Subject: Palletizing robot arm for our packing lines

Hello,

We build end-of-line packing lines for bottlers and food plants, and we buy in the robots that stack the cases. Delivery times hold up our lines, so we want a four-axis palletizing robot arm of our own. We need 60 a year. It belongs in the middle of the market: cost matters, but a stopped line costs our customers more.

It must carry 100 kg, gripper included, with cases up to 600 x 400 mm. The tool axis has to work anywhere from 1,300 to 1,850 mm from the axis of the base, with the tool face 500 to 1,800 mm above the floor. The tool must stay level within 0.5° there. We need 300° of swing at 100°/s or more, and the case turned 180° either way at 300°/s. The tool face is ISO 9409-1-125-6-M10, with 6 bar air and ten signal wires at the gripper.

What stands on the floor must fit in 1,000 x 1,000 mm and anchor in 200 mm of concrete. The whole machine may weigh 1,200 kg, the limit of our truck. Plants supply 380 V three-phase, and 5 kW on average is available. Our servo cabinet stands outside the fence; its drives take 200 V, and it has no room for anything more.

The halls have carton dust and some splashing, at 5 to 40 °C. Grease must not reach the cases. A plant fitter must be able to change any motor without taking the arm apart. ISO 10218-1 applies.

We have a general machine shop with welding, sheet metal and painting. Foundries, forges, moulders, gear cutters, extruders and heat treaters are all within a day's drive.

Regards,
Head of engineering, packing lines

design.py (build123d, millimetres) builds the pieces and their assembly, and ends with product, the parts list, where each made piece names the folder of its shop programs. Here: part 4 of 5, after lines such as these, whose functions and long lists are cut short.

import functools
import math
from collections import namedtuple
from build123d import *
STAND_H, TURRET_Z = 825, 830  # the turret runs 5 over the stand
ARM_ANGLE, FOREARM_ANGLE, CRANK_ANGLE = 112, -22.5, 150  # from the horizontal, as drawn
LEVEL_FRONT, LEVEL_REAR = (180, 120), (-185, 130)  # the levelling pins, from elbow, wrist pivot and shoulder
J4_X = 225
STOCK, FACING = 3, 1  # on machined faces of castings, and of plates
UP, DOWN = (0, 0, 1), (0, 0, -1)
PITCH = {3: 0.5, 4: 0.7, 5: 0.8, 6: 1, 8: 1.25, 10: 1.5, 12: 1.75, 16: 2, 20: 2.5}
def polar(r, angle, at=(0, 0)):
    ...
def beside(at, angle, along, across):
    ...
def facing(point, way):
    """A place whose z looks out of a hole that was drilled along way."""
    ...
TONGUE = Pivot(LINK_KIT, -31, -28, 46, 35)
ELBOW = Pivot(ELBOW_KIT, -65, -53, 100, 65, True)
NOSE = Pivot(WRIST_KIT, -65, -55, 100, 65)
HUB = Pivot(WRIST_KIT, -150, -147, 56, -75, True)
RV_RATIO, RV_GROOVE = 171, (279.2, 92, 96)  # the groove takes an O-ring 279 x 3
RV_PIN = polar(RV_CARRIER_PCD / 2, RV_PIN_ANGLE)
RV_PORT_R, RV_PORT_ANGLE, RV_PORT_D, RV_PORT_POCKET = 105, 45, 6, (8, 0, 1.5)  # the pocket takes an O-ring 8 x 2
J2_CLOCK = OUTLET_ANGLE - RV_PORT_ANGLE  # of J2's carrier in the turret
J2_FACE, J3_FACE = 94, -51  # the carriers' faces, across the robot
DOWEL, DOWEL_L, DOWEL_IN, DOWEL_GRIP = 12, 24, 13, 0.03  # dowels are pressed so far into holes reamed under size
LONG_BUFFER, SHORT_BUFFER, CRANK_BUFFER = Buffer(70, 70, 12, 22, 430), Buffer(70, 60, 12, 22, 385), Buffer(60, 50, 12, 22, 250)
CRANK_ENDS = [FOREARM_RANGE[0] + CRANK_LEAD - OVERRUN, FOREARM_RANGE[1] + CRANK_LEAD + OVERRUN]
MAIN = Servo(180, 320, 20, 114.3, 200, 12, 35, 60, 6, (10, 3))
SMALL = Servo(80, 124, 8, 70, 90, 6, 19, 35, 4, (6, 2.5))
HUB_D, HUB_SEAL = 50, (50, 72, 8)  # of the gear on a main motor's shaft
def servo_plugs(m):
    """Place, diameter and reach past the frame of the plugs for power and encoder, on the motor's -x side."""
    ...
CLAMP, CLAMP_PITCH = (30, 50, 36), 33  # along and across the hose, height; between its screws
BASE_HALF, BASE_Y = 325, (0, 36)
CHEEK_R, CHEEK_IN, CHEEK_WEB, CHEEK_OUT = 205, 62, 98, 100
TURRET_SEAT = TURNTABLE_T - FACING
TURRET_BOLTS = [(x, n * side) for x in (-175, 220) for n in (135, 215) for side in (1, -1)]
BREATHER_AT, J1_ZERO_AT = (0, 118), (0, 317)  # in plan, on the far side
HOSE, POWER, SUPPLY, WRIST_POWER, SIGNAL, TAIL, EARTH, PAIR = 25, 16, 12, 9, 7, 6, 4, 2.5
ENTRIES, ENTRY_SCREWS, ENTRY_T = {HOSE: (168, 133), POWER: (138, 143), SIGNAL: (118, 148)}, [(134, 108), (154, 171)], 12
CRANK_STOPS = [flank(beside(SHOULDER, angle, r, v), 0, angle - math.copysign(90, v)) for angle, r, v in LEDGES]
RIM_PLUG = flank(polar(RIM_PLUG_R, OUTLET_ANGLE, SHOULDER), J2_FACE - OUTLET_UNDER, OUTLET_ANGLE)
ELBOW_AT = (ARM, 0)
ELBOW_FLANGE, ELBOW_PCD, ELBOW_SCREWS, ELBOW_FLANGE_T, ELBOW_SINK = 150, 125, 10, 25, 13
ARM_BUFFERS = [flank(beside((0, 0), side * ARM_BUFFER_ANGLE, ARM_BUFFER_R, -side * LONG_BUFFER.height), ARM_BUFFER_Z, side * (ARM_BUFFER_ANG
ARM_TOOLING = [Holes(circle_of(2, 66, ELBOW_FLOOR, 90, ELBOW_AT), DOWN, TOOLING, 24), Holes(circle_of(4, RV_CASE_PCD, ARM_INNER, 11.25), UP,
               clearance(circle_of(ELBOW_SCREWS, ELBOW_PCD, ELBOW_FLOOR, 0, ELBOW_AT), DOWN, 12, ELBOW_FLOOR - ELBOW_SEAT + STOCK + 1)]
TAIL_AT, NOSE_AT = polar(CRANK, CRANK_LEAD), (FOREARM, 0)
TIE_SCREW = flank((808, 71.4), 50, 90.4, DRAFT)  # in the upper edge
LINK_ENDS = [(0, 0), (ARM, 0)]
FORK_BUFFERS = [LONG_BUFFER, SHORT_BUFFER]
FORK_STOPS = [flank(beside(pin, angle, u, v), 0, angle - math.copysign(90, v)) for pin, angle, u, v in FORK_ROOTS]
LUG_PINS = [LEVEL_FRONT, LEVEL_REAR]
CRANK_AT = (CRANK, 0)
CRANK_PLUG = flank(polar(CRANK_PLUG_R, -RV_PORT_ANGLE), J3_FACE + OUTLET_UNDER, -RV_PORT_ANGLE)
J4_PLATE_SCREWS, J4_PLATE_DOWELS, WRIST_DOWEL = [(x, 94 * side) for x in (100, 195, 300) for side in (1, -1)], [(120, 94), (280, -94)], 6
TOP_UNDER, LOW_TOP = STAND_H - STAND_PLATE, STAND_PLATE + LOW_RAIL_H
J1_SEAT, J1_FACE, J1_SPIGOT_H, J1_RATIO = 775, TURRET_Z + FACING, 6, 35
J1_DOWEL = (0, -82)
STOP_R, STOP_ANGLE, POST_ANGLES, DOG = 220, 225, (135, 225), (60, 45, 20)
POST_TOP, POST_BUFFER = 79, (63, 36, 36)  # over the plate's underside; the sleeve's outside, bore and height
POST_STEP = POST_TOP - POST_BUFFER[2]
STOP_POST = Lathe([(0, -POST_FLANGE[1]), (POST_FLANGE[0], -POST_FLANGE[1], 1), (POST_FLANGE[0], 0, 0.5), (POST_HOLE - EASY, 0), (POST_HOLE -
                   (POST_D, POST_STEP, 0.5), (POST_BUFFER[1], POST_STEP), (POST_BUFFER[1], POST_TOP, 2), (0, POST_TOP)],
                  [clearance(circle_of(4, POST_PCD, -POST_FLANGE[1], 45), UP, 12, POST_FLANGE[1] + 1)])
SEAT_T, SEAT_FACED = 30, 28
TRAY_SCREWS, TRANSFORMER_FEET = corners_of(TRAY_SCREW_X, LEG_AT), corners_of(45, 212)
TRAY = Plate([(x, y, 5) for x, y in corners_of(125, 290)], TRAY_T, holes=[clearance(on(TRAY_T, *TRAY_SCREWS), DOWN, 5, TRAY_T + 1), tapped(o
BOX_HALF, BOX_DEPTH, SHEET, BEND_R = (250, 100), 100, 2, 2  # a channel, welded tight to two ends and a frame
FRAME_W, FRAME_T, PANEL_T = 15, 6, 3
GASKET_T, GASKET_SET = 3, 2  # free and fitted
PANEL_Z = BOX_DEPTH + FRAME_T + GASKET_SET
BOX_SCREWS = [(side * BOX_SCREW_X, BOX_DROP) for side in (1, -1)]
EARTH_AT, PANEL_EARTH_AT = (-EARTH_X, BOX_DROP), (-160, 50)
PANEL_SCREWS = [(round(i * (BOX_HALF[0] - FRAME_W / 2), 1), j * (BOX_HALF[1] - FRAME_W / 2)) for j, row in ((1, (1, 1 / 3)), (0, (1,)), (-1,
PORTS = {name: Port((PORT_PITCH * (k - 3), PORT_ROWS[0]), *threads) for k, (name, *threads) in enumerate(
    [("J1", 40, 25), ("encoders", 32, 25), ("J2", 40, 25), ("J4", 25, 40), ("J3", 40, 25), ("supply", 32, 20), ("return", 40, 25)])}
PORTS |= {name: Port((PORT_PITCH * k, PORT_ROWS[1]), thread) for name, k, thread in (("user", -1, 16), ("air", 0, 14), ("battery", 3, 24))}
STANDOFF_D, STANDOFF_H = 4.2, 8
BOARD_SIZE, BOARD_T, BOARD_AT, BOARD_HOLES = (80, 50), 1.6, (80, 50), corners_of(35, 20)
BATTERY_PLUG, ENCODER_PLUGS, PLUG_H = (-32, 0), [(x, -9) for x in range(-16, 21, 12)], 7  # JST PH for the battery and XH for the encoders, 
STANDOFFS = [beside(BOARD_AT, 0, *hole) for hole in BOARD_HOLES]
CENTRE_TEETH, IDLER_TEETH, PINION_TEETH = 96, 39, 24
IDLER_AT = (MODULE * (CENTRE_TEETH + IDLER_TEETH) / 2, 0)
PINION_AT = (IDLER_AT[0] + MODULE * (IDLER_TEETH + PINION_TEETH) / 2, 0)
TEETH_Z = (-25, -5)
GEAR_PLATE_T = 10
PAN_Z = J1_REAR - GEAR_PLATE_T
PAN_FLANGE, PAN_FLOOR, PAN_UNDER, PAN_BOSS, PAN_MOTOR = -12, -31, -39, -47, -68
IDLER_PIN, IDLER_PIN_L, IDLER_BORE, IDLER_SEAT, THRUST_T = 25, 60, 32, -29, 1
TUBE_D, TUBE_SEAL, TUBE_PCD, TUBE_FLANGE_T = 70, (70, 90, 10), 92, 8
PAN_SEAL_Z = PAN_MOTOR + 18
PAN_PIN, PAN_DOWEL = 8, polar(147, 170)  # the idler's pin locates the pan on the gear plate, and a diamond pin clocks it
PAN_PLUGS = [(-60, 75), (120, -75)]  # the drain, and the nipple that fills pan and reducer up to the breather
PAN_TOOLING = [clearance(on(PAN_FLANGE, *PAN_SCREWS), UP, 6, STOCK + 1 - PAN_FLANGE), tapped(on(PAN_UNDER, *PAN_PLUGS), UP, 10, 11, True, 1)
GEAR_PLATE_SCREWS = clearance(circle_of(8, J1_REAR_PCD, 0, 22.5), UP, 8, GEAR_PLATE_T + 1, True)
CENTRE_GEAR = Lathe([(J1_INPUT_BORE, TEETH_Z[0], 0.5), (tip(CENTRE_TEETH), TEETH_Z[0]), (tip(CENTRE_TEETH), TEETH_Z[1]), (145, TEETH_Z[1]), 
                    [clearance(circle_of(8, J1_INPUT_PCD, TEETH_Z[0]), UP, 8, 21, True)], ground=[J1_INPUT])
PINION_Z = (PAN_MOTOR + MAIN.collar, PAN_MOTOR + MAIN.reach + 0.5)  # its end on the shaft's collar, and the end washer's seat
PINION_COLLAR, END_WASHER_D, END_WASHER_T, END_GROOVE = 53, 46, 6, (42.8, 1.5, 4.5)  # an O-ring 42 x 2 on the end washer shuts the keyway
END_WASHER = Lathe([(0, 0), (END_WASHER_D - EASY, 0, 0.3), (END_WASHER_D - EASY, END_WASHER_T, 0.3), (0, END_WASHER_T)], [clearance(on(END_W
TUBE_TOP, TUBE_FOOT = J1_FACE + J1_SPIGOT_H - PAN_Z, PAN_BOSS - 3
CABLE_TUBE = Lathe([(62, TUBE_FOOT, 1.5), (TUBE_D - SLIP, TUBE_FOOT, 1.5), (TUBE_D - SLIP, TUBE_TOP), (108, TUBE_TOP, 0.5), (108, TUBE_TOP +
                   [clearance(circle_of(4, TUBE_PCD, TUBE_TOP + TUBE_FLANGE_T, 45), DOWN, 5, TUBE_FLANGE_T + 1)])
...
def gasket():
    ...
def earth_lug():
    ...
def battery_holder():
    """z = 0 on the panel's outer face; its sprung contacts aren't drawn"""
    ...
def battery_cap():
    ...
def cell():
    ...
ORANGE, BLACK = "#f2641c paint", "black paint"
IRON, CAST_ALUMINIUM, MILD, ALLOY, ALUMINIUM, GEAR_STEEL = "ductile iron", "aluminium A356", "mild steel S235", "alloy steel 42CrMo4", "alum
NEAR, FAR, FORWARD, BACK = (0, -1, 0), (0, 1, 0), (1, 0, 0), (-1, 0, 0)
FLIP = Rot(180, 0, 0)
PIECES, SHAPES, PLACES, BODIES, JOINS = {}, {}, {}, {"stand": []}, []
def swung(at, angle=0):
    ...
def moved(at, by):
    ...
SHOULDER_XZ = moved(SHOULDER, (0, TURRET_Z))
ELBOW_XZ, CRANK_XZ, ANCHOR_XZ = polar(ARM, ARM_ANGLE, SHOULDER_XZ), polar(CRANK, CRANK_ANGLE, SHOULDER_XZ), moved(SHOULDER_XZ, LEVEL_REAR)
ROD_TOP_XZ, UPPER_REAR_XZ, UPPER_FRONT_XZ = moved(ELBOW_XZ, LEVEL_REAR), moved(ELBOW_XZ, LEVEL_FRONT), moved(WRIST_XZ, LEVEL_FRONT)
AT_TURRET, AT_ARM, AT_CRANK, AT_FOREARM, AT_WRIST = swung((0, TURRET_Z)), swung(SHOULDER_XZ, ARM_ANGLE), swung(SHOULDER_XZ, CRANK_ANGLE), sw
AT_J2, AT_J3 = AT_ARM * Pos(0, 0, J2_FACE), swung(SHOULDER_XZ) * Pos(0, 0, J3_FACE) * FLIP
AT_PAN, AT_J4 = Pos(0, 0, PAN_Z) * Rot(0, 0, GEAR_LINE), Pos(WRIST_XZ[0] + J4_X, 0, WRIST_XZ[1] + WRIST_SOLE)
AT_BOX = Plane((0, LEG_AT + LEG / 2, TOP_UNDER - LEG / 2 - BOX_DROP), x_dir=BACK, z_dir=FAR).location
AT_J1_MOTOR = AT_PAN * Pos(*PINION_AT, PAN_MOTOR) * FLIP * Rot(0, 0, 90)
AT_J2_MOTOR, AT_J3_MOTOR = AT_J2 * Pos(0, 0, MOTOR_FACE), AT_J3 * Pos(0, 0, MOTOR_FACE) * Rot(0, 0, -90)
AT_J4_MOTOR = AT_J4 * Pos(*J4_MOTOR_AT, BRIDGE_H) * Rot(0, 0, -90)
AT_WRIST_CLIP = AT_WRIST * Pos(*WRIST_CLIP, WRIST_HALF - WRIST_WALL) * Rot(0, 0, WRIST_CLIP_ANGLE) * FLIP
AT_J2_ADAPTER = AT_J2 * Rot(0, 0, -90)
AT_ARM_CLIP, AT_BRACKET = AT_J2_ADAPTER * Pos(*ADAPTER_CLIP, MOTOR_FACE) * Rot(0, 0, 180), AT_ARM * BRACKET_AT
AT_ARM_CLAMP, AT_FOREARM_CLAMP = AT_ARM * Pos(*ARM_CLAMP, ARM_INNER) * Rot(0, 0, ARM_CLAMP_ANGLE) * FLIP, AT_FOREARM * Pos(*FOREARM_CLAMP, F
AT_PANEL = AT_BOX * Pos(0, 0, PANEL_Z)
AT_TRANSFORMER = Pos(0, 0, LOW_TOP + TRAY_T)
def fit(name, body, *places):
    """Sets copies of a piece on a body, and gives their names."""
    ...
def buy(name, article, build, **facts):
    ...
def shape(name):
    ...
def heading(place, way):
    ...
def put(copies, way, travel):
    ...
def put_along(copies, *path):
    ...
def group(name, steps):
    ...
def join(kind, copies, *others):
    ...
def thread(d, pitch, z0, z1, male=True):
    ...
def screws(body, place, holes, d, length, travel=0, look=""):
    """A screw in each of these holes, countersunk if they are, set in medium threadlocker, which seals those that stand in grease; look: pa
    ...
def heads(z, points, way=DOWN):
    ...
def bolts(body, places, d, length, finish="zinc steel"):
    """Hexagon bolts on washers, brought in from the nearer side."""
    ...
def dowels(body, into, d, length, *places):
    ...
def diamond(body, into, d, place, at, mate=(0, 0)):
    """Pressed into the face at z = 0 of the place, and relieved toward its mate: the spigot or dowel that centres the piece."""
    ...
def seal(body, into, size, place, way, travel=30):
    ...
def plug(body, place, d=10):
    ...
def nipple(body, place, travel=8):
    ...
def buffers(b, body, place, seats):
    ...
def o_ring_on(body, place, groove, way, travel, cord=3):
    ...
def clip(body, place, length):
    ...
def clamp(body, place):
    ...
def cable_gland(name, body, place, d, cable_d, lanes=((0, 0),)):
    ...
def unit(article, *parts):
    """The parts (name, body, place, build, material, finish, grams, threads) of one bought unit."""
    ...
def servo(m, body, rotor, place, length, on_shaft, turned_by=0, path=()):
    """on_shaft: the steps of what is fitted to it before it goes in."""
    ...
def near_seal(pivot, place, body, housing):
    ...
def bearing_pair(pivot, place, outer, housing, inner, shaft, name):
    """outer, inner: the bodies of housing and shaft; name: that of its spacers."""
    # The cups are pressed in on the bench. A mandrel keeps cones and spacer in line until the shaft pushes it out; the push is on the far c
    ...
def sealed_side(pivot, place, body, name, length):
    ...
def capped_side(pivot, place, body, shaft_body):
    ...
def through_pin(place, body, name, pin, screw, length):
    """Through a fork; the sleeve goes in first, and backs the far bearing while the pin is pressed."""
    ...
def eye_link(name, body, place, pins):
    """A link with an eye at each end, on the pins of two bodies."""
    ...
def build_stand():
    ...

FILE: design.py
def build_j1():
    here = Pos(0, 0, 0)
    reducer = unit("hollow cycloidal reducer 35 to 1, 1960 N m, with angular-contact main bearings",
                   ("J1 reducer case", "stand", here, j1_case, IRON, "blackened steel", 20000, threads_of(J1_REAR_THREADS)),
                   ("J1 reducer carrier", "turret", here, j1_carrier, ALLOY, "steel", 22000, threads_of(*J1_CARRIER_THREADS)),
                   ("J1 reducer input", "centre gear", here, j1_input, GEAR_STEEL, "ground steel", 6000, threads_of(J1_INPUT_THREADS)))
    steps = put(reducer, UP, 130) + screws("stand", here, J1_CASE_HOLES, 12, 50)
    steps += put_along(fit("Gear plate", "stand", AT_PAN), (0, 0, -60), (600, 0, 0)) + screws("stand", AT_PAN, GEAR_PLATE_SCREWS, 8, 25)
    steps += put(fit("Centre gear", "centre gear", AT_PAN), DOWN, 40) + screws("centre gear", AT_PAN, CENTRE_GEAR.holes[0], 8, 35)
    pan, idler_at, pinion_at = fit("Gear pan", "stand", AT_PAN), AT_PAN * Pos(*IDLER_AT), AT_J1_MOTOR * FLIP * Pos(0, 0, -PAN_MOTOR)
    box = put(pan, UP, 10) + seal("stand", pan, TUBE_SEAL, AT_PAN * Pos(0, 0, PAN_FLOOR - TUBE_SEAL[2]), UP) + seal("stand", pan, TUBE_SEAL, AT_PAN * Pos(*PINION_AT, PAN_SEAL_Z - TUBE_SEAL[2]), DOWN)
    box += [step for fitting, p in zip((plug, nipple), PAN_PLUGS) for step in fitting("stand", AT_PAN * Pos(*p, PAN_UNDER) * FLIP)]
    box += diamond("stand", pan, PAN_PIN, AT_PAN, PAN_DOWEL, IDLER_AT) + dowels("stand", pan, IDLER_PIN, IDLER_PIN_L, idler_at * Pos(0, 0, GEAR_PLATE_T - IDLER_PIN_L))
    thrust = buy("Thrust washer", "hardened thrust washer AS 2542, 25 x 42 x 1", lambda: washer(IDLER_PIN + 0.1, 42, THRUST_T), material="bearing steel 100Cr6", finish="ground steel", grams=7)
    idler, needles_at = fit("Idler", "idler", idler_at), idler_at * Pos(0, 0, TEETH_Z[0])
    needles = unit("caged needle roller bearing with drawn cup, bore 25, outside 32, width 20", ("Needle cup", "idler", needles_at, needle_cup, GEAR_STEEL, "bright steel", 18), ("Needles", "stand", needles_at, needle_cage, "bearing steel 100Cr6", "bright steel", 15))
    join("press", needles[:1], *idler)
    box += put(fit(thrust, "stand", idler_at * Pos(0, 0, IDLER_SEAT)), UP, 45) + group("idler", put(idler, UP, 10) + put(needles, UP, 30)) + put(["@idler"], UP, 45) + put(fit(thrust, "stand", idler_at * Pos(0, 0, -THRUST_T)), UP, 15)
    # Pan and gear plate go on with flange sealant.
    steps += group("gear pan", box) + put_along(["@gear pan"], (0, 0, -70), (600, 0, 0)) + screws("stand", AT_PAN, PAN_TOOLING[0], 6, 20, 400)
    end_at = pinion_at * Pos(0, 0, PINION_Z[1])
    end_washer = group("end washer", put(fit("End washer", "J1 rotor", end_at), UP, 10) + o_ring_on("J1 rotor", end_at, END_GROOVE, UP, 10, 2))
    pinion = put(fit("Pinion", "J1 rotor", pinion_at * Rot(0, 0, 180 / PINION_TEETH)), UP, 70) + end_washer + put(["@end washer"], UP, 10) + screws("J1 rotor", end_at, END_WASHER.holes[0], 8, 25)
    steps += servo(MAIN, "stand", "J1 rotor", AT_J1_MOTOR, 40, pinion, -180 / PINION_TEETH, [(0, 0, -MAIN.reach - 15), (600, 0, 0)])
    table_at, tube_at = Pos(0, 0, TURRET_Z), Pos(0, 0, PAN_Z)
    table = fit("Turntable", "turret", table_at)
    dog = join("weld", fit("Stop dog", "turret", Rot(0, 0, STOP_ANGLE - 180) * Pos(STOP_R, 0, TURRET_Z - DOG[2] / 2)), *table)
    steps += put(fit("Cable tube", "turret", tube_at), UP, 200) + screws("turret", tube_at, CABLE_TUBE.holes[0], 5, 16)
    # The turntable's three pins are pressed in on the bench, so that no force passes the reducer's bearings.
    pins = diamond("turret", table, DOWEL, table_at * Pos(0, 0, FACING) * FLIP, (J1_DOWEL[0], -J1_DOWEL[1]))
    pins += dowels("turret", table, DOWEL, DOWEL_L, table_at * Pos(*TURNTABLE_DOWELS[0], TURRET_SEAT - DOWEL_IN)) + diamond("turret", table, DOWEL, table_at * Pos(0, 0, TURRET_SEAT), *TURNTABLE_DOWELS[::-1])
    steps += group("turntable", put(table, UP, 10) + put(dog, DOWN, 10) + pins) + put(["@turntable"], UP, 40) + screws("turret", table_at, TURNTABLE_SCREWS, 12, 40)
    steps += put(fit("Turret", "turret", AT_TURRET), UP, 40) + bolts("turret", [Pos(x, n, TURRET_Z + BASE_Y[1]) for x, n in TURRET_BOLTS], 16, 35, ORANGE)
    post_at = Pos(*polar(STOP_R, STOP_ANGLE), J1_SEAT - SEAT_FACED) * Rot(0, 0, STOP_ANGLE)
    post = fit("Stop post", "stand", post_at)
    sleeve = buy("Post buffer", "polyurethane spring {0} x {2} for a pin of {1}, 90 Shore A".format(*POST_BUFFER), post_buffer, material="TPU", finish="#e6dcc0 plastic", grams=92)
    steps += group("stop post", put(post, UP, 10) + put(join("press", fit(sleeve, "stand", post_at * Pos(0, 0, POST_STEP)), *post), UP, 40))
    steps += put(["@stop post"], DOWN, POST_TOP + 45) + screws("stand", post_at, STOP_POST.holes[0], 12, 50, 400)
    vent = buy("Breather", "gearbox breather M10x1 on a standpipe of 38 mm", breather, material="brass C360", finish="brass", grams=45, threads=thread(10, 1, -8, 0))
    steps += put(fit(vent, "turret", Pos(*BREATHER_AT, J1_FACE)), UP, 50) + plug("turret", AT_TURRET * RIM_PLUG.location) + buffers(CRANK_BUFFER, "turret", AT_TURRET, CRANK_STOPS)
    for axis, side, cables in (("J2", 1, (HOSE, POWER, SIGNAL)), ("J3", -1, (POWER, SIGNAL))):
        name = buy(f"Entry plate {axis}", f"split cable entry plate with clamping inserts for {', '.join(map(str, cables))} mm", lambda cables=cables: entry_plate(*cables), material="PA6", finish=ORANGE, grams=40)
        steps += put(fit(name, "turret", AT_TURRET * Pos(0, 0, side * (CHEEK_WEB + ENTRY_T / 2) - ENTRY_T / 2)), (0, -side, 0), 30)
        steps += screws("turret", AT_TURRET, heads(side * (CHEEK_WEB + ENTRY_T), ENTRY_SCREWS, (0, 0, -side)), 6, 20, look="painted")
    return steps


RV_ARTICLE = "two-stage cycloidal reducer 171 to 1, 3100 N m, with angular-contact main bearings and a grease outlet in the carrier"


def shoulder_reducer(place, case, carrier, carrier_at):
    """With its O-rings, and the diamond pin that clocks its carrier."""
    parts = unit(RV_ARTICLE, ("Shoulder reducer case", case, place, rv_case, IRON, "steel", 15000), ("Shoulder reducer carrier", carrier, carrier_at, rv_carrier, ALLOY, "steel", 28000))
    pin = diamond(carrier, parts[1:], DOWEL, carrier_at * FLIP, (RV_PIN[0], -RV_PIN[1]))
    return put(parts, FAR, 10) + pin + o_ring_on(case, place, RV_GROOVE, UP, 40) + o_ring_on(carrier, carrier_at * Pos(*polar(RV_PORT_R, RV_PORT_ANGLE)), RV_PORT_POCKET, DOWN, 10, 2)


def carrier_bolts(body, place):
    """Class 12.9, tightened to 110 kN on hardened washers."""
    name = buy("Carrier washer", "hardened conical lock washer for M16 socket screws, 16.9 x 25 x 2.3", lambda: washer(*RV_WASHER), material="spring steel", finish="blackened steel", grams=5)
    return put(fit(name, body, *(place * Pos(*p) for p in RV_CARRIER_HOLES.at)), heading(place, UP), 25) + screws(body, place * Pos(0, 0, RV_WASHER[2]), RV_CARRIER_HOLES, 16, 140)


def shoulder_motor(place, motor_at, body, rotor):
    out, adapter, gear_at = heading(place, UP), fit("Motor adapter", body, place), motor_at * Pos(0, 0, -MOTOR_FACE)
    steps = put(adapter, out, 10) + seal(body, adapter, HUB_SEAL, place * Pos(0, 0, ADAPTER_SEAL + HUB_SEAL[2]) * FLIP, out)
    steps += nipple(body, place * Pos(*ADAPTER_INLET, MOTOR_FACE)) + o_ring_on(body, place, ADAPTER_GROOVE, DOWN, 40)
    under = buy("Bonded seal", "bonded seal M8, 8.7 x 14 x 1, nitrile, 400 bar", lambda: washer(*DRAW_SEAL), material="zinc steel", finish="zinc steel", grams=1)
    gear = put(unit(RV_ARTICLE, ("Shoulder reducer input", rotor, gear_at, rv_input, GEAR_STEEL, "ground steel", 750)), heading(place, DOWN), 60)
    gear += put(fit(under, rotor, gear_at * Pos(0, 0, RV_GEAR[1]) * FLIP), heading(place, DOWN), 5) + screws(rotor, gear_at, heads(RV_GEAR[1] - DRAW_SEAL[2], [(0, 0)], UP), 8, 40)
    return group(rotor + " adapter", steps) + put([f"@{rotor} adapter"], out, 160) + screws(body, place, ADAPTER_SCREWS, 8, 30) + servo(MAIN, body, rotor, motor_at, 40, gear)


def build_j3():
    crank, pin_at, carrier_at = fit("Crank", "crank", AT_CRANK), AT_CRANK * Pos(*CRANK_AT), AT_CRANK * Pos(0, 0, J3_FACE) * FLIP
    steps = put(crank, UP, 10) + near_seal(TONGUE, pin_at, "crank", crank) + bearing_pair(TONGUE, pin_at, "crank", crank, "rear link", "Fork pin-1", "Link") + sealed_side(TONGUE, pin_at, "crank", "Link cover", 25)
    steps = group("crank", steps + plug("crank", AT_CRANK * CRANK_PLUG.location)) + put(["@crank"], heading(swung((0, 0), sum(CRANK_ENDS) / 2), FORWARD), 400)
    steps += group("J3 reducer", shoulder_reducer(AT_J3, "turret", "crank", carrier_at)) + put(["@J3 reducer"], FAR, 300) + carrier_bolts("crank", carrier_at)
    steps += put(fit("J3 housing", "turret", AT_J3), FAR, 100) + screws("turret", AT_J3, HOUSING_SCREWS, 12, 130) + shoulder_motor(AT_J3, AT_J3_MOTOR, "turret", "J3 rotor")
    return steps + put(fit("Anchor pin", "turret", swung(ANCHOR_XZ)), FAR, 30) + screws("turret", swung(ANCHOR_XZ), ANCHOR_PIN.holes[0], 8, 35)


def build_j2():
    carrier_at, elbow_at = swung(SHOULDER_XZ, J2_CLOCK) * Pos(0, 0, J2_FACE), AT_ARM * Pos(*ELBOW_AT)
    steps = put(fit("Lower arm", "lower arm", AT_ARM), NEAR, 10) + buffers(LONG_BUFFER, "lower arm", AT_ARM, ARM_BUFFERS) + clamp("lower arm", AT_ARM_CLAMP)
    steps += group("J2 reducer", shoulder_reducer(AT_J2, "lower arm", "turret", carrier_at)) + put(["@J2 reducer"], FAR, 130) + screws("lower arm", AT_J2, RV_CASE_HOLES, 12, 50)
    steps += put(fit("Elbow shaft", "lower arm", elbow_at), FAR, 90) + screws("lower arm", AT_ARM * Pos(0, 0, -ELBOW_SINK), ARM_TOOLING[2], 12, 40)
    steps = group("lower arm", steps) + put(["@lower arm"], NEAR, 300) + carrier_bolts("turret", carrier_at)
    steps += shoulder_motor(AT_J2_ADAPTER, AT_J2_MOTOR, "lower arm", "J2 rotor") + clip("lower arm", AT_ARM_CLIP, 12)
    glands = put(fit("Cable bracket", "lower arm", AT_BRACKET), UP, 10)
    for name, p, d, cable_d in zip(("Power gland", "Signal gland"), BRACKET_GLANDS, BRACKET_THREADS, (POWER, SIGNAL)):
        glands += cable_gland(name, "lower arm", AT_BRACKET * Pos(*p, BRACKET_T), d, cable_d)
    return steps + group("cable bracket", glands) + put(["@cable bracket"], heading(AT_BRACKET, UP), 30) + screws("lower arm", AT_BRACKET, CABLE_BRACKET.holes[0], 6, 16)

def build_elbow():
    forearm, tail_at, nose_at, level = fit("Forearm", "forearm", AT_FOREARM), AT_FOREARM * Pos(*TAIL_AT), AT_FOREARM * Pos(*NOSE_AT), swung(ELBOW_XZ)
    liner = join("press", fit("Elbow liner", "forearm", AT_FOREARM), *forearm)
    steps = put(forearm, FAR, 10) + put(liner, FAR, 135) + near_seal(ELBOW, AT_FOREARM, "forearm", liner) + bearing_pair(ELBOW, AT_FOREARM, "forearm", liner, "lower arm", "Elbow shaft-1", "Elbow")
    for pivot, place, name, *shaft in ((TONGUE, tail_at, "Link", "rear link", "Fork pin-2"), (NOSE, nose_at, "Wrist", "wrist", "Wrist pin-1")):
        steps += near_seal(pivot, place, "forearm", forearm) + bearing_pair(pivot, place, "forearm", forearm, *shaft, name) + sealed_side(pivot, place, "forearm", name + " cover", 25)
    steps += clamp("forearm", AT_FOREARM_CLAMP) + screws("forearm", AT_FOREARM * TIE_SCREW.location, heads(0, [(0, 0)]), 6, 12)
    steps = group("forearm", steps) + put(["@forearm"], FAR, 240) + sealed_side(ELBOW, AT_FOREARM, "forearm", "Elbow cover", 30)
    steps += put(fit("Elbow sleeve", "lower arm", level), FAR, 120)
    triangle = fit("Triangle", "triangle", level)
    pinned = put(triangle, FAR, 10) + near_seal(HUB, level, "triangle", triangle)
    for p in LUG_PINS:
        pinned += put(fit("Link pin", "triangle", level * Pos(*p)), NEAR, 100) + screws("triangle", level * Pos(*p), LINK_PIN.holes[0], 8, 25, look="painted")
    pinned += bearing_pair(HUB, level, "triangle", triangle, "lower arm", "Elbow shaft-1", "Hub")
    return steps + group("triangle", pinned) + put(["@triangle"], FAR, 100) + capped_side(HUB, level, "triangle", "lower arm")


def build_links():
    place = swung(CRANK_XZ, ARM_ANGLE)
    steps = group("rear link", put(fit("Rear link", "rear link", place), BACK, 10) + [s for b, stop in zip(FORK_BUFFERS, FORK_STOPS) for s in buffers(b, "rear link", place, [stop])])
    steps += put(["@rear link"], BACK, 300) + [s for end in LINK_ENDS for s in through_pin(place * Pos(*end), "rear link", "Fork", FORK_PIN, 6, 20)]
    return steps + eye_link("Level rod", "level rod", swung(ANCHOR_XZ, ARM_ANGLE), [("turret", "Anchor pin-1"), ("triangle", "Link pin-2")])


def build_j4():
    plate_at, bridge_at, pulley_at = AT_J4 * Pos(0, 0, -J4_PLATE_T), AT_J4 * Pos(*J4_MOTOR_AT), AT_J4_MOTOR * Pos(0, 0, -BRIDGE_H)
    reducer = unit("flat hollow strain wave reducer 50 to 1, 96 N m, with crossed roller bearing", ("Wrist reducer case", "wrist", AT_J4, wave_case, IRON, "steel", 1400),
                   ("Wrist reducer output", "flange", AT_J4, wave_output, ALLOY, "steel", 1300, threads_of(WAVE_OUTPUT_THREADS)), ("Wave generator", "J4 input", AT_J4, wave_generator, ALLOY, "ground steel", 600, threads_of(WAVE_INPUT_THREADS)))
    plate, pins = fit("Wrist plate", "wrist", plate_at), [(x - J4_X, y) for x, y in J4_PLATE_DOWELS]
    steps = put(plate, UP, 10) + dowels("wrist", plate, WRIST_DOWEL, 20, AT_J4 * Pos(*pins[0], -10)) + diamond("wrist", plate, WRIST_DOWEL, AT_J4, *pins[::-1])
    steps += put(reducer, UP, 30) + screws("wrist", AT_J4, WAVE_CASE_HOLES, 5, 20)
    large = buy("Reducer pulley", f"timing pulley HTD 5M, {PULLEY_TEETH[1]} teeth, {BELT_W} mm belt, bore {WAVE_SPIGOT}, four holes", lambda: pulley(PULLEY_TEETH[1], WAVE_SPIGOT, less=[holes_in(PULLEY_SCREWS)]),
                material=ALUMINIUM, finish="aluminium", grams=130)
    small = buy("Motor pulley", f"timing pulley HTD 5M, {PULLEY_TEETH[0]} teeth, {BELT_W} mm belt, bore {SMALL.shaft}, keyway", motor_pulley, material=ALUMINIUM, finish="aluminium", grams=80,
                threads=[{"male": False, "d": 4, "pitch": PITCH[4], "from": [0, SMALL.shaft / 2, SET_SCREW_Z], "to": [0, PULLEY_HUB[0] / 2, SET_SCREW_Z]}])
    steps += put(fit(large, "J4 input", AT_J4), UP, 10) + screws("J4 input", AT_J4, PULLEY_SCREWS, 4, 25)
    set_screw = fit(buy("Set screw", "ISO4026 M4x6", lambda: headless(4, 6, 2)), "J4 rotor", pulley_at * facing((0, SMALL.shaft / 2 + 6, SET_SCREW_Z), NEAR))
    on_shaft = put(fit(small, "J4 rotor", pulley_at), DOWN, 35) + put(set_screw, heading(pulley_at, FAR), 10)
    drive = put(fit("Motor bridge", "wrist", bridge_at), UP, 10) + servo(SMALL, "wrist", "J4 rotor", AT_J4_MOTOR, 16, on_shaft)
    steps += group("wrist motor", drive) + put(["@wrist motor"], UP, 60) + screws("wrist", plate_at, heads(0, BRIDGE_SCREWS, UP), 5, 25)
    # The belt is endless, and is laid over the pulleys before the bridge is drawn tight in its slots
    loop = buy("Belt", f"timing belt round-tooth {BELT_PITCH} mm, {BELT_W} wide, endless, {BELT_PITCH * BELT_TEETH} long, {BELT_TEETH} teeth", belt, material="rubber", finish="black rubber", grams=20)
    steps += [{"put": fit(loop, "wrist", AT_J4), "in_place": "wound"}]
    swivel = unit("rotary union with slip ring: one air way for 6 mm tube, 10 bar, and 12 ways of 2 A, with M12 socket and push-in coupling",
                  ("Swivel rotor", "flange", AT_J4, swivel_rotor, "stainless steel 304", "steel", 220), ("Swivel stator", "wrist", AT_J4, swivel_stator, ALUMINIUM, "black anodised", 190))
    # The flange's register centres it on the reducer; its diamond pin is pressed in on the bench.
    flange = fit("Tool flange", "flange", AT_J4)
    steps += group("tool flange", put(flange, DOWN, 10) + diamond("flange", flange, WRIST_DOWEL, AT_J4 * Pos(0, 0, WAVE_FACE), WAVE_DOWEL))
    steps += put(["@tool flange"], DOWN, 20) + screws("flange", AT_J4, TOOL_FLANGE.holes[0], 6, 25) + put(swivel, DOWN, 90) + screws("flange", AT_J4, SWIVEL_SCREWS, 4, 8)
    steps += put(fit("Swivel stay", "wrist", AT_J4 * Pos(0, 0, BRIDGE_H)), UP, 130) + screws("wrist", AT_J4, heads(BRIDGE_H + SHEET, STAY_SCREWS), 4, 10)
    return group("cartridge", steps) + put(["@cartridge"], DOWN, 190) + screws("wrist", plate_at, WRIST_PLATE.holes[0], 6, 25)


def build_wrist():
    lug_at = AT_WRIST * Pos(*LEVEL_FRONT)
    steps = put(fit("Wrist box", "wrist", AT_WRIST), UP, 10) + put_along(fit("Link pin", "wrist", lug_at), (0, -100, 0), (0, 0, 150)) + screws("wrist", lug_at, LINK_PIN.holes[0], 8, 25, look="painted")
    steps += clip("wrist", AT_WRIST_CLIP, 10) + build_j4()
    steps = group("wrist", steps) + put(["@wrist"], FORWARD, 200) + through_pin(AT_WRIST, "wrist", "Wrist", WRIST_PIN, 8, 30)
    return steps + eye_link("Upper link", "upper link", swung(UPPER_REAR_XZ, FOREARM_ANGLE), [("triangle", "Link pin-1"), ("wrist", "Link pin-3")])


# No plug fits a second socket: they differ in size, in pins for holes, or in the angle of their key.
SOCKETS = {"J1": ("J1 socket", "circular panel socket M40, 630 V 75 A, 4 power and 4 signal poles, coding A", 0, 220),
           "J2": ("J2 socket", "circular panel socket M40, 630 V 75 A, 4 power and 4 signal poles, coding B", 80, 220),
           "J3": ("J3 socket", "circular panel socket M40, 630 V 75 A, 4 power and 4 signal poles, coding C", 170, 220),
           "return": ("Return socket", "circular panel socket M40, 630 V 75 A, 4 power poles, coding D", 260, 210),
           "J4": ("J4 socket", "keyed circular panel socket M25, 630 V 20 A, 4 power and 4 signal poles", 90, 70),
           "supply": ("Supply inlet", "keyed circular panel inlet M32 with pins, 630 V 35 A, 4 power and 2 signal poles", 270, 120),
           "encoders": ("Encoder socket", "keyed circular panel socket M32, 37 poles, shielded", 90, 110),
           "user": ("User socket", "keyed circular panel socket M16, 12 poles, 60 V 1 A", 90, 20),
           "air": ("Air inlet", "push-in bulkhead union for 6 mm tube, 10 bar", None, 20)}
GLAND_CABLES = {"encoders": ("Encoder gland", SIGNAL, ENCODER_LANES), "J4": ("Hose gland", HOSE, [(0, 0)]), "supply": ("Supply gland", SUPPLY, [(0, 0)])}


def panel_nut(place, d, pitch, way):
    name = buy(f"Panel nut M{d}", f"hexagon panel nut M{d}x{pitch}", lambda: nut(d, 1.2 * d + 2, 5), material="brass C360", finish="nickel", grams=round(d * d / 36), threads=thread(d, pitch, 0, 5, False))
    return put(fit(name, "stand", place), way, 60)


def earth_point(place):
    name = buy("Earth lug", "toothed ring lug M5 for 4 mm2, on the protective earth", earth_lug, material="copper", finish="nickel", grams=3)
    return put(fit(name, "stand", place), heading(place, UP), 110)


def build_box():
    box, frame = fit("Connector box", "stand", AT_BOX), fit("Box frame", "stand", AT_BOX * Pos(0, 0, BOX_DEPTH))
    ends = fit("Box end", "stand", *(AT_BOX * Plane((x, 0, 0), x_dir=FAR, z_dir=FORWARD).location for x in (-BOX_HALF[0], BOX_HALF[0] - SHEET)))
    join("weld", [*ends, *frame], *box)
    join("weld", ends, *frame)
    posts = fit(buy("Standoff", f"STANDOFF M3x{STANDOFF_H}", lambda: washer(3, STANDOFF_D, STANDOFF_H)), "stand", *(AT_BOX * Pos(*p) for p in STANDOFFS))
    steps = put(box, FAR, 10) + put(join("press", posts, *box), NEAR, 10) + put(ends, FAR, BOX_DEPTH) + put(frame, FAR, 10)
    for port, (at, _, d) in PORTS.items():
        if d:
            name, cable_d, lanes = GLAND_CABLES.get(port, ("Power gland", POWER, [(0, 0)]))
            steps += cable_gland(name, "stand", AT_BOX * Pos(*at) * FLIP, d, cable_d, lanes) + panel_nut(AT_BOX * Pos(*at, SHEET), d, 1.5, FAR)
    shelf = AT_BOX * Pos(0, 0, STANDOFF_H)
    steps += put(fit("Battery board", "stand", shelf * Pos(*BOARD_AT)), FAR, 110) + screws("stand", shelf, heads(BOARD_T, STANDOFFS), 3, 8)
    strip = buy("Gasket", f"self-adhesive EPDM foam strip {FRAME_W} x {GASKET_T}", gasket, material="foam", finish="black rubber", grams=9)
    steps += put(join("glue", fit(strip, "stand", AT_BOX * Pos(0, 0, BOX_DEPTH + FRAME_T)), *frame), FAR, 10)
    steps = group("connector box", steps) + put(["@connector box"], FAR, 50) + screws("stand", AT_BOX, heads(SHEET, BOX_SCREWS), 5, 8)
    return steps + earth_point(AT_BOX * Pos(*EARTH_AT, SHEET) * Rot(0, 0, -90)) + screws("stand", AT_BOX, heads(SHEET + 1, [EARTH_AT]), 5, 8)


def build_panel():
    """The battery is changed from outside, with the drives on and the box shut."""
    steps, holder = put(fit("Connector panel", "stand", AT_PANEL), FAR, 10), "panel holder for one AA cell, M24, with screw cap, lead and plug"
    for port, (at, d, _) in PORTS.items():
        pitch, place = 1 if port == "air" else 1.5, AT_PANEL * Pos(*at, PANEL_T)
        if port == "battery":
            name = buy("Battery holder", holder, battery_holder, material="PA6", finish="black plastic", grams=14, threads=thread(d, pitch, -SOCKET_THREAD, 0) + thread(18, 1, -3, 4, False))
        else:
            name, article, coding, grams = SOCKETS[port]
            buy(name, article, lambda size=(d, coding): panel_socket(*size), material="zinc", finish="nickel", grams=grams, threads=thread(d, pitch, -SOCKET_THREAD, 0))
        steps += put(fit(name, "stand", place), FAR, 60) + panel_nut(AT_PANEL * Pos(*at, -5), d, pitch, NEAR)
    stud_at, cell_at = AT_PANEL * Pos(*PANEL_EARTH_AT) * FLIP, AT_PANEL * Pos(*PORTS["battery"].at, PANEL_T)
    steps += screws("stand", AT_PANEL, heads(PANEL_T, [PANEL_EARTH_AT]), 5, 12) + earth_point(stud_at)
    steps += put(fit(buy("Nut M5", "ISO4032 M5", lambda: nut(5, 8, 4.7)), "stand", stud_at * Pos(0, 0, 1)), NEAR, 12)
    steps = group("panel", steps) + put(["@panel"], FAR, 70) + screws("stand", AT_PANEL, heads(PANEL_T, PANEL_SCREWS), 5, 12)
    steps += put(fit(buy("Battery", "lithium thionyl chloride primary cell ER14505, 3.6 V 2.4 Ah", cell, material="stainless steel 304", finish="blue plastic", grams=19), "stand", cell_at), FAR, 60)
    return steps + put(fit(buy("Battery cap", "screw cap M18 with contact, for a panel cell holder", battery_cap, material="PA6", finish="black plastic", grams=5, threads=thread(18, 1, -2, 4)), "stand", cell_at), FAR, 10)


def build_electrics():
    tray_at = Pos(0, 0, LOW_TOP)
    supply = buy("Transformer", "three-phase transformer 380 V to 200 V, 10 kVA, with primary fuses, thermal switch and covered terminals", transformer, material="electrical steel M400-50A", finish=BLACK, grams=80000)
    steps = put(fit("Tray", "stand", tray_at), NEAR, 650) + screws("stand", tray_at, TRAY.holes[0], 5, 16, look="bright") + put(fit(supply, "stand", AT_TRANSFORMER), NEAR, 600)
    return steps + bolts("stand", [AT_TRANSFORMER * Pos(*p, FOOT_T) for p in TRANSFORMER_FEET], 8, 16) + build_box() + build_panel()


ORDER = build_stand() + build_j1() + build_j3() + build_j2() + build_elbow() + build_links() + build_wrist() + build_electrics()


def point(place, *at):
    return [round(v, 3) for v in (place * Pos(*at)).position]


def hinge(name, on_body, moves, at, axis, **more):
    return {"name": name, "type": "hinge", "on": on_body, "moves": moves, "at": at, "axis": list(axis), **more}


def pin_of(xz, n=0):
    return point(swung(xz), 0, 0, n)


# ================================================================ cables; each is given in the frames of the pieces that it passes
SOCKET_BACK, HOSE_START, GLAND_END = PANEL_Z + PANEL_T - SOCKET_THREAD, 10, -38  # over the back of the box
WORLD, TUBE_MOUTH, ENTRY_END = Pos(0, 0, 0), PAN_Z + TUBE_FOOT, CHEEK_WEB + ENTRY_T
HOSE_LANES = {"J4": (-4.5, 0), "encoders": (4.5, 0), "user": (1, -6.5), "air": (1, 6.5)}  # of the four lines in the hose


def via(body, place, *stations):
    """Stations (x, y, z, direction)."""
    return [[body, point(place, *s[:3]), heading(place, Vector(s[3]).normalized())] for s in stations]


def laid(body, place, *corners):
    """The stations of a run through corners (x, y, z), each bent as gently as its neighbours let it."""
    points = [Vector(corner) for corner in corners]
    runs = [b - a for a, b in zip(points, points[1:])]
    ways = [run.normalized() for run in (runs[0], *runs, runs[-1])]
    bends = [math.tan(math.radians(a.get_angle(b)) / 2) for a, b in zip(ways, ways[1:])]
    radii = [math.inf, *(0.96 * run.length / max(a + b, 1e-3) for run, a, b in zip(runs, bends, bends[1:])), math.inf]
    stations = []
    for p, a, b, bend, *room in zip(points, ways, ways[1:], bends, radii, radii[1:]):
        r = min(room)
        if bend < 1e-3:
            stations += [(*p, a)]
        else:
            middle = p + (b - a).normalized() * r * (math.hypot(1, bend) - 1)
            stations += [(*(p - a * r * bend), a), *[(*middle, a + b)] * (bend > 0.35), (*(p + b * r * bend), b)]
    return via(body, place, *stations)


def cable(d, *runs, finish="black rubber"):
    return {"d": d, "finish": finish, "through": [station for run in runs for station in run]}


def from_socket(port, out, *corners, lane=(0, 0)):
    """From the back of a socket through its gland, so far on into the stand, and by these corners."""
    x, y = moved(PORTS[port].at, lane)
    start = HOSE_START if port == "J4" else SOCKET_BACK
    return laid("stand", WORLD, *(point(AT_BOX, x, y, z) for z in (start, GLAND_END, GLAND_END - out)), *corners)


def up_j1(port, out, corner, tube_lane, low, lane=(0, 0)):
    """Under the gear pan and up the cable tube, in a lane of its own."""
    return from_socket(port, out, corner, (*tube_lane, low), (*tube_lane, TUBE_MOUTH), lane=lane)


def out_of_turret(d, side, tube_lane, high, *corners):
    """From the tube's upper end under the web hole, and out by an entry plate."""
    x, n = tube_lane[0], -tube_lane[1]
    return laid("turret", AT_TURRET, (x, -10, n), (x, high, n), *corners, (*ENTRIES[d], side * CHEEK_WEB), (*ENTRIES[d], side * ENTRY_END))


def plug_end(place, m, which, out=0):
    """So far in front of a motor's plug for power (0) or encoder (1)."""
    z, _, reach = servo_plugs(m)[which]
    return point(place, -m.side / 2 - reach - out, 0, z)


def plug_side(place, m, which, out=0):
    """So far beside it: the power plug opens toward the flange, the encoder's across the motor."""
    z, d, reach = servo_plugs(m)[which]
    return point(place, 0.4 * d - m.side / 2 - reach, (d / 2 + out) * which, z - (d / 2 + out) * (1 - which))


def in_clip(place, along, lane=(0, 0)):
    return point(place, CLIP_RING[0] + lane[0], along, CLIP_RING[1] + lane[1])


def in_clamp(place, *along):
    return [point(place, x, 0, CLAMP[2] / 2) for x in along]


def into_j2(which, out, *corners):
    """By these corners, and from so far out through the bracket's gland to the motor's plug."""
    through = [point(AT_BRACKET, *BRACKET_GLANDS[which], z) for z in (out, 35, 0)]
    return laid("lower arm", WORLD, *at_each(AT_ARM, *corners), *through) + via("lower arm", WORLD, (*plug_end(AT_J2_MOTOR, MAIN, which), heading(AT_ARM, FORWARD)))


def in_box(*corners):
    return laid("stand", AT_BOX, *corners)


def into_hose(port, level, *corners):
    end = beside(PORTS["J4"].at, 180, *HOSE_LANES[port])
    start = end if port == "J4" else moved(PORTS[port].at, (11 * (port == "encoders"), 0))
    return in_box((*start, SOCKET_BACK), *[(*start, level), *corners, (*end, level)] * (port != "J4"), (*end, HOSE_START))


def out_of_hose(port, out, *corners):
    return laid("wrist", WORLD, *(in_clip(AT_WRIST_CLIP, along, HOSE_LANES[port]) for along in (8, 8 + out)), *corners)


def on_board(plug_at, rise=0):
    return *moved(BOARD_AT, moved(plug_at, (1.2, 0))), STANDOFF_H + BOARD_T + PLUG_H + rise


def at_each(place, *corners):
    return [point(place, *corner) for corner in corners]


LANES = {"hose": (0, 0), "J2": (0, -21.5), "J3": (0, 21.5), "J2 encoder": (19, -12), "J3 encoder": (19, 12)}  # in the tube of J1
# From its gland to its entry plate each line lies free for 0.8 m, over which it takes J1's twist: about 200 degrees a metre, where robot cable bears 360.
# Over the other joints each hangs between two fixings. It needs most at one limit, drawn taut with bends of three diameters, and has enough for the buffer's stroke too:
#   line          from             to                has     needs at the limit, and at the stroke's end
#   J2 power      entry plate      bracket's gland    540     475,  495
#   J2 encoder    entry plate      bracket's gland    620     545,  560
#   hose, J2      entry plate      adapter's clip     690     615,  640
#   hose, elbow   arm's clamp      forearm's clamp    690     645,  665     it swings in the gap between the two, and stands 225 off the arm's edge when the elbow is open
#   hose, wrist   forearm's clamp  wrist's clip      1070    1025, 1040     its slack is the bow beside the forearm
CABLES = [
    cable(POWER, from_socket("J1", 110, plug_side(AT_J1_MOTOR, MAIN, 0, 60), plug_side(AT_J1_MOTOR, MAIN, 0))),
    cable(SIGNAL, from_socket("encoders", 50, plug_end(AT_J1_MOTOR, MAIN, 1, 65), plug_end(AT_J1_MOTOR, MAIN, 1), lane=ENCODER_LANES[0])),
    cable(POWER, up_j1("J2", 40, (140, -21.5, 555), LANES["J2"], 555), out_of_turret(POWER, 1, LANES["J2"], 55, (*ENTRIES[POWER], 42)),
          into_j2(0, 110, (-215, 190, 335), (-280, 140, 425))),
    cable(SIGNAL, up_j1("encoders", 70, (110, -12, 600), LANES["J2 encoder"], 600, ENCODER_LANES[1]), out_of_turret(SIGNAL, 1, LANES["J2 encoder"], 50, (60, 55, 60), (*ENTRIES[SIGNAL], 68)),
          into_j2(1, 110, (-185, 200, 365), (-260, 125, 505))),
    cable(POWER, up_j1("J3", 50, (-140, 21.5, 585), LANES["J3"], 585), out_of_turret(POWER, -1, LANES["J3"], 55, (*ENTRIES[POWER], -42)),
          laid("turret", WORLD, *at_each(AT_TURRET, (*ENTRIES[POWER], -ENTRY_END - 5), (*ENTRIES[POWER], -200)), plug_end(AT_J3_MOTOR, MAIN, 0, 85), plug_end(AT_J3_MOTOR, MAIN, 0))),
    cable(SIGNAL, up_j1("encoders", 50, (75, 12, 612), LANES["J3 encoder"], 612, ENCODER_LANES[2]), out_of_turret(SIGNAL, -1, LANES["J3 encoder"], 50, (60, 55, -60), (*ENTRIES[SIGNAL], -68)),
          laid("turret", WORLD, *at_each(AT_TURRET, (*ENTRIES[SIGNAL], -ENTRY_END - 5), (*ENTRIES[SIGNAL], -330)), plug_end(AT_J3_MOTOR, MAIN, 1, 70), plug_end(AT_J3_MOTOR, MAIN, 1))),
    cable(HOSE, up_j1("J4", 40, (0, 130, 520), LANES["hose"], 520), out_of_turret(HOSE, 1, LANES["hose"], 48, (*ENTRIES[HOSE], 10)),
          laid("lower arm", WORLD, *at_each(AT_ARM, (-205, 135, 280), (-255, 70, 380), (-200, -50, 435), (-115, -90, 385)), *(in_clip(AT_ARM_CLIP, along) for along in (60, 8, -8, -60)),
               *at_each(AT_ARM, (215, -25, 265), (345, 30, 135)), *in_clamp(AT_ARM_CLAMP, -90, -15, 15)),
          via("lower arm", AT_ARM, (870, 128, 142, (1, 0.15, -0.07))), via("forearm", AT_FOREARM, (*polar(150, 142), 105, (*polar(1, 55), -0.2))),
          laid("forearm", WORLD, *in_clamp(AT_FOREARM_CLAMP, -15, 15, 60), *at_each(AT_FOREARM, (195, 62, 155), (385, 52, 230), (645, 25, 275), (740, 42, 230))),
          laid("wrist", WORLD, *at_each(AT_WRIST, (-20, 116, 122)), *(in_clip(AT_WRIST_CLIP, along) for along in (-100, -8, 8))), finish="black plastic"),
    cable(WRIST_POWER, into_hose("J4", 0)), cable(SIGNAL, into_hose("encoders", 55, (-66, -15, 55))), cable(TAIL, into_hose("user", 68)), cable(TAIL, into_hose("air", 60, (55, 0, 60), (45, -62, 60)), finish="blue plastic"),
    cable(WRIST_POWER, out_of_hose("J4", 52, *at_each(AT_WRIST, (200, -18, 66), (200, -18, -54)), plug_side(AT_J4_MOTOR, SMALL, 0, 37), plug_side(AT_J4_MOTOR, SMALL, 0))),
    cable(SIGNAL, out_of_hose("encoders", 22, *at_each(AT_WRIST, (192, 28, 66)), plug_side(AT_J4_MOTOR, SMALL, 1, 50), plug_side(AT_J4_MOTOR, SMALL, 1))),
    *(cable(TAIL, out_of_hose(port, out, *at_each(AT_WRIST, corner), *at_each(AT_J4, (x, 0, SWIVEL_TOP + rise), (x, 0, SWIVEL_TOP))), finish=finish)
      for port, out, corner, x, rise, finish in (("user", 34, (240, 8, 76), TOOL_LINES[0], 50, "black rubber"), ("air", 34, (212, 2, 56), TOOL_LINES[1], 40, "blue plastic"))),
    *(cable(d, from_socket(port, 80, *at_each(AT_TRANSFORMER, *((TERMINAL_AT[0] - out, y, TERMINAL_AT[1] + 2) for out in (reach, 8))))) for d, port, y, reach in ((SUPPLY, "supply", 100, 70), (POWER, "return", 60, 100))),
    cable(EARTH, in_box(*((*moved(PORTS["supply"].at, (0, 11)), z) for z in (SOCKET_BACK, 25)), (0, 0, 25), *((*moved(EARTH_AT, (0, -out)), SHEET + 3) for out in (55, 18))), finish="green plastic"),
    cable(EARTH, in_box(*((*moved(EARTH_AT, (0, -out)), SHEET + 3) for out in (18, 40)), *((*moved(PANEL_EARTH_AT, (out, 0)), PANEL_Z - 3) for out in (50, 18))), finish="green plastic"),
    cable(PAIR, in_box(*((*PORTS["battery"].at, z) for z in (PANEL_Z + PANEL_T + CELL_Z[0] - 3, 40)), on_board(BATTERY_PLUG, 22), on_board(BATTERY_PLUG)), finish="red plastic"),
    *(cable(PAIR, in_box(on_board(p), on_board(p, 30 - 5 * k), *((*polar(12, 130 - 18 * k, PORTS["encoders"].at), z) for z in (84, SOCKET_BACK))), finish="red plastic") for k, p in enumerate(ENCODER_PLUGS)),
]


if __name__ == "__main__":
    assembly = Compound(children=[
        *[place * shape("Foot plate") for place in PLACES["Foot plate"]],  # Foot plate
        *[place * shape("Leg") for place in PLACES["Leg"]],  # Leg
        *[place * shape("Low rail") for place in PLACES["Low rail"]],  # Low rail
        *[place * shape("Top rail") for place in PLACES["Top rail"]],  # Top rail
        *[place * shape("Top plate") for place in PLACES["Top plate"]],  # Top plate
        *[place * shape("Seat plate") for place in PLACES["Seat plate"]],  # Seat plate
        *[place * shape("Anchor stud") for place in PLACES["Anchor stud"]],  # Anchor stud
        *[place * shape("Washer M20") for place in PLACES["Washer M20"]],  # Washer M20
        *[place * shape("Anchor nut") for place in PLACES["Anchor nut"]],  # Anchor nut
        *[place * shape("Cap screw M5x8 bright") for place in PLACES["Cap screw M5x8 bright"]],  # Cap screw M5x8 bright
        *[place * shape("Tie base") for place in PLACES["Tie base"]],  # Tie base
        *[place * shape("J1 reducer case") for place in PLACES["J1 reducer case"]],  # J1 reducer case
        *[place * shape("J1 reducer carrier") for place in PLACES["J1 reducer carrier"]],  # J1 reducer carrier
        *[place * shape("J1 reducer input") for place in PLACES["J1 reducer input"]],  # J1 reducer input
        *[place * shape("Cap screw M12x50") for place in PLACES["Cap screw M12x50"]],  # Cap screw M12x50
        *[place * shape("Dowel 12x24") for place in PLACES["Dowel 12x24"]],  # Dowel 12x24
        *[place * shape("Diamond pin 12") for place in PLACES["Diamond pin 12"]],  # Diamond pin 12
        *[place * shape("Stop post") for place in PLACES["Stop post"]],  # Stop post
        *[place * shape("Countersunk screw M8x25") for place in PLACES["Countersunk screw M8x25"]],  # Countersunk screw M8x25
        *[place * shape("Post buffer") for place in PLACES["Post buffer"]],  # Post buffer
        *[place * shape("Gear plate") for place in PLACES["Gear plate"]],  # Gear plate
        *[place * shape("Centre gear") for place in PLACES["Centre gear"]],  # Centre gear
        *[place * shape("Countersunk screw M8x35") for place in PLACES["Countersunk screw M8x35"]],  # Countersunk screw M8x35
        *[place * shape("Gear pan") for place in PLACES["Gear pan"]],  # Gear pan
        *[place * shape("Seal 70x90") for place in PLACES["Seal 70x90"]],  # Seal 70x90
        *[place * shape("Grease plug") for place in PLACES["Grease plug"]],  # Grease plug
        *[place * shape("Grease nipple") for place in PLACES["Grease nipple"]],  # Grease nipple
        *[place * shape("Diamond pin 8") for place in PLACES["Diamond pin 8"]],  # Diamond pin 8
        *[place * shape("Dowel 25x60") for place in PLACES["Dowel 25x60"]],  # Dowel 25x60
        *[place * shape("Idler") for place in PLACES["Idler"]],  # Idler
        *[place * shape("Needle cup") for place in PLACES["Needle cup"]],  # Needle cup
        *[place * shape("Needles") for place in PLACES["Needles"]],  # Needles
        *[place * shape("Thrust washer") for place in PLACES["Thrust washer"]],  # Thrust washer
        *[place * shape("Cap screw M6x20") for place in PLACES["Cap screw M6x20"]],  # Cap screw M6x20
        *[place * shape("End washer") for place in PLACES["End washer"]],  # End washer
        *[place * shape("O-ring 42") for place in PLACES["O-ring 42"]],  # O-ring 42
        *[place * shape("Pinion") for place in PLACES["Pinion"]],  # Pinion
        *[place * shape("Motor frame") for place in PLACES["Motor frame"]],  # Motor frame
        *[place * shape("Motor stator") for place in PLACES["Motor stator"]],  # Motor stator
        *[place * shape("Motor rotor") for place in PLACES["Motor rotor"]],  # Motor rotor
        *[place * shape("Motor brake") for place in PLACES["Motor brake"]],  # Motor brake
        *[place * shape("Motor encoder") for place in PLACES["Motor encoder"]],  # Motor encoder
        *[place * shape("Cap screw M12x40") for place in PLACES["Cap screw M12x40"]],  # Cap screw M12x40
        *[place * shape("Turntable") for place in PLACES["Turntable"]],  # Turntable
        *[place * shape("Stop dog") for place in PLACES["Stop dog"]],  # Stop dog
        *[place * shape("Cable tube") for place in PLACES["Cable tube"]],  # Cable tube
        *[place * shape("Cap screw M5x16") for place in PLACES["Cap screw M5x16"]],  # Cap screw M5x16
        *[place * shape("Countersunk screw M12x40") for place in PLACES["Countersunk screw M12x40"]],  # Countersunk screw M12x40
        *[place * shape("Turret") for place in PLACES["Turret"]],  # Turret
        *[place * shape("Washer M16") for place in PLACES["Washer M16"]],  # Washer M16
        *[place * shape("Bolt M16x35") for place in PLACES["Bolt M16x35"]],  # Bolt M16x35
        *[place * shape("Breather") for place in PLACES["Breather"]],  # Breather
        *[place * shape("Buffer 60x50") for place in PLACES["Buffer 60x50"]],  # Buffer 60x50

        *[place * shape("Buffer 70x70") for place in PLACES["Buffer 70x70"]],  # Buffer 70x70
        *[place * shape("Entry plate J2") for place in PLACES["Entry plate J2"]],  # Entry plate J2
        *[place * shape("Cap screw M6x20 painted") for place in PLACES["Cap screw M6x20 painted"]],  # Cap screw M6x20 painted
        *[place * shape("Entry plate J3") for place in PLACES["Entry plate J3"]],  # Entry plate J3
        *[place * shape("Crank") for place in PLACES["Crank"]],  # Crank
        *[place * shape("Seal 50x62") for place in PLACES["Seal 50x62"]],  # Seal 50x62
        *[place * shape("Cup 32008") for place in PLACES["Cup 32008"]],  # Cup 32008
        *[place * shape("Cone 32008") for place in PLACES["Cone 32008"]],  # Cone 32008
        *[place * shape("Link spacer") for place in PLACES["Link spacer"]],  # Link spacer
        *[place * shape("Shim 61x68") for place in PLACES["Shim 61x68"]],  # Shim 61x68
        *[place * shape("Link cover") for place in PLACES["Link cover"]],  # Link cover
        *[place * shape("Countersunk screw M6x25 painted") for place in PLACES["Countersunk screw M6x25 painted"]],  # Countersunk screw M6x25 painted
        *[place * shape("Shoulder reducer case") for place in PLACES["Shoulder reducer case"]],  # Shoulder reducer case
        *[place * shape("Shoulder reducer carrier") for place in PLACES["Shoulder reducer carrier"]],  # Shoulder reducer carrier
        *[place * shape("O-ring 279") for place in PLACES["O-ring 279"]],  # O-ring 279
        *[place * shape("O-ring 8") for place in PLACES["O-ring 8"]],  # O-ring 8
        *[place * shape("Carrier washer") for place in PLACES["Carrier washer"]],  # Carrier washer
        *[place * shape("Cap screw M16x140") for place in PLACES["Cap screw M16x140"]],  # Cap screw M16x140
        *[place * shape("J3 housing") for place in PLACES["J3 housing"]],  # J3 housing
        *[place * shape("Cap screw M12x130") for place in PLACES["Cap screw M12x130"]],  # Cap screw M12x130
        *[place * shape("Motor adapter") for place in PLACES["Motor adapter"]],  # Motor adapter
        *[place * shape("Seal 50x72") for place in PLACES["Seal 50x72"]],  # Seal 50x72
        *[place * shape("O-ring 245") for place in PLACES["O-ring 245"]],  # O-ring 245
        *[place * shape("Shoulder reducer input") for place in PLACES["Shoulder reducer input"]],  # Shoulder reducer input
        *[place * shape("Bonded seal") for place in PLACES["Bonded seal"]],  # Bonded seal
        *[place * shape("Cap screw M8x40") for place in PLACES["Cap screw M8x40"]],  # Cap screw M8x40
        *[place * shape("Cap screw M8x30") for place in PLACES["Cap screw M8x30"]],  # Cap screw M8x30
        *[place * shape("Anchor pin") for place in PLACES["Anchor pin"]],  # Anchor pin
        *[place * shape("Lower arm") for place in PLACES["Lower arm"]],  # Lower arm
        *[place * shape("Elbow shaft") for place in PLACES["Elbow shaft"]],  # Elbow shaft
        *[place * shape("Hose clip") for place in PLACES["Hose clip"]],  # Hose clip
        *[place * shape("Cap screw M6x12") for place in PLACES["Cap screw M6x12"]],  # Cap screw M6x12
        *[place * shape("Hose clamp") for place in PLACES["Hose clamp"]],  # Hose clamp
        *[place * shape("Cap screw M6x50") for place in PLACES["Cap screw M6x50"]],  # Cap screw M6x50
        *[place * shape("Cable bracket") for place in PLACES["Cable bracket"]],  # Cable bracket
        *[place * shape("Signal gland") for place in PLACES["Signal gland"]],  # Signal gland
        *[place * shape("Forearm") for place in PLACES["Forearm"]],  # Forearm
        *[place * shape("Elbow liner") for place in PLACES["Elbow liner"]],  # Elbow liner
        *[place * shape("Seal 100x120") for place in PLACES["Seal 100x120"]],  # Seal 100x120
        *[place * shape("Seal 60x80") for place in PLACES["Seal 60x80"]],  # Seal 60x80
        *[place * shape("Cup 30210") for place in PLACES["Cup 30210"]],  # Cup 30210
        *[place * shape("Cone 30210") for place in PLACES["Cone 30210"]],  # Cone 30210
        *[place * shape("Wrist spacer") for place in PLACES["Wrist spacer"]],  # Wrist spacer
        *[place * shape("Shim 83x90") for place in PLACES["Shim 83x90"]],  # Shim 83x90
        *[place * shape("Wrist cover") for place in PLACES["Wrist cover"]],  # Wrist cover
        *[place * shape("Cup 30216") for place in PLACES["Cup 30216"]],  # Cup 30216
        *[place * shape("Cone 30216") for place in PLACES["Cone 30216"]],  # Cone 30216
        *[place * shape("Elbow spacer") for place in PLACES["Elbow spacer"]],  # Elbow spacer
        *[place * shape("Elbow ring") for place in PLACES["Elbow ring"]],  # Elbow ring
        *[place * shape("Shim 80x90") for place in PLACES["Shim 80x90"]],  # Shim 80x90
        *[place * shape("Elbow cover") for place in PLACES["Elbow cover"]],  # Elbow cover
        *[place * shape("Countersunk screw M8x30 painted") for place in PLACES["Countersunk screw M8x30 painted"]],  # Countersunk screw M8x30 painted
        *[place * shape("Elbow sleeve") for place in PLACES["Elbow sleeve"]],  # Elbow sleeve
        *[place * shape("Triangle") for place in PLACES["Triangle"]],  # Triangle
        *[place * shape("Link pin") for place in PLACES["Link pin"]],  # Link pin
        *[place * shape("Countersunk screw M8x25 painted") for place in PLACES["Countersunk screw M8x25 painted"]],  # Countersunk screw M8x25 painted
        *[place * shape("Hub spacer") for place in PLACES["Hub spacer"]],  # Hub spacer
        *[place * shape("Hub ring") for place in PLACES["Hub ring"]],  # Hub ring
        *[place * shape("Shim 50x57") for place in PLACES["Shim 50x57"]],  # Shim 50x57
        *[place * shape("Locknut M50") for place in PLACES["Locknut M50"]],  # Locknut M50
        *[place * shape("Hub cap") for place in PLACES["Hub cap"]],  # Hub cap
        *[place * shape("Plug M20") for place in PLACES["Plug M20"]],  # Plug M20
        *[place * shape("Countersunk screw M6x30 painted") for place in PLACES["Countersunk screw M6x30 painted"]],  # Countersunk screw M6x30 painted
        *[place * shape("Rear link") for place in PLACES["Rear link"]],  # Rear link
        *[place * shape("Buffer 70x60") for place in PLACES["Buffer 70x60"]],  # Buffer 70x60
        *[place * shape("Fork sleeve") for place in PLACES["Fork sleeve"]],  # Fork sleeve
        *[place * shape("Fork pin") for place in PLACES["Fork pin"]],  # Fork pin
        *[place * shape("Countersunk screw M6x20 painted") for place in PLACES["Countersunk screw M6x20 painted"]],  # Countersunk screw M6x20 painted
        *[place * shape("Countersunk screw M12x35") for place in PLACES["Countersunk screw M12x35"]],  # Countersunk screw M12x35
        *[place * shape("Level rod") for place in PLACES["Level rod"]],  # Level rod
        *[place * shape("Nut ring") for place in PLACES["Nut ring"]],  # Nut ring
        *[place * shape("Locknut M40") for place in PLACES["Locknut M40"]],  # Locknut M40
        *[place * shape("Link cap") for place in PLACES["Link cap"]],  # Link cap
        *[place * shape("Wrist box") for place in PLACES["Wrist box"]],  # Wrist box
        *[place * shape("Cap screw M6x10") for place in PLACES["Cap screw M6x10"]],  # Cap screw M6x10
        *[place * shape("Wrist reducer case") for place in PLACES["Wrist reducer case"]],  # Wrist reducer case
        *[place * shape("Wrist reducer output") for place in PLACES["Wrist reducer output"]],  # Wrist reducer output
        *[place * shape("Wave generator") for place in PLACES["Wave generator"]],  # Wave generator
        *[place * shape("Wrist plate") for place in PLACES["Wrist plate"]],  # Wrist plate
        *[place * shape("Dowel 6x20") for place in PLACES["Dowel 6x20"]],  # Dowel 6x20
        *[place * shape("Cap screw M5x20") for place in PLACES["Cap screw M5x20"]],  # Cap screw M5x20
        *[place * shape("Reducer pulley") for place in PLACES["Reducer pulley"]],  # Reducer pulley
        *[place * shape("Cap screw M4x25") for place in PLACES["Cap screw M4x25"]],  # Cap screw M4x25
        *[place * shape("Set screw") for place in PLACES["Set screw"]],  # Set screw
        *[place * shape("Motor pulley") for place in PLACES["Motor pulley"]],  # Motor pulley
        *[place * shape("Motor bridge") for place in PLACES["Motor bridge"]],  # Motor bridge
        *[place * shape("Wrist motor frame") for place in PLACES["Wrist motor frame"]],  # Wrist motor frame
        *[place * shape("Wrist motor stator") for place in PLACES["Wrist motor stator"]],  # Wrist motor stator
        *[place * shape("Wrist motor rotor") for place in PLACES["Wrist motor rotor"]],  # Wrist motor rotor
        *[place * shape("Wrist motor brake") for place in PLACES["Wrist motor brake"]],  # Wrist motor brake
        *[place * shape("Wrist motor encoder") for place in PLACES["Wrist motor encoder"]],  # Wrist motor encoder
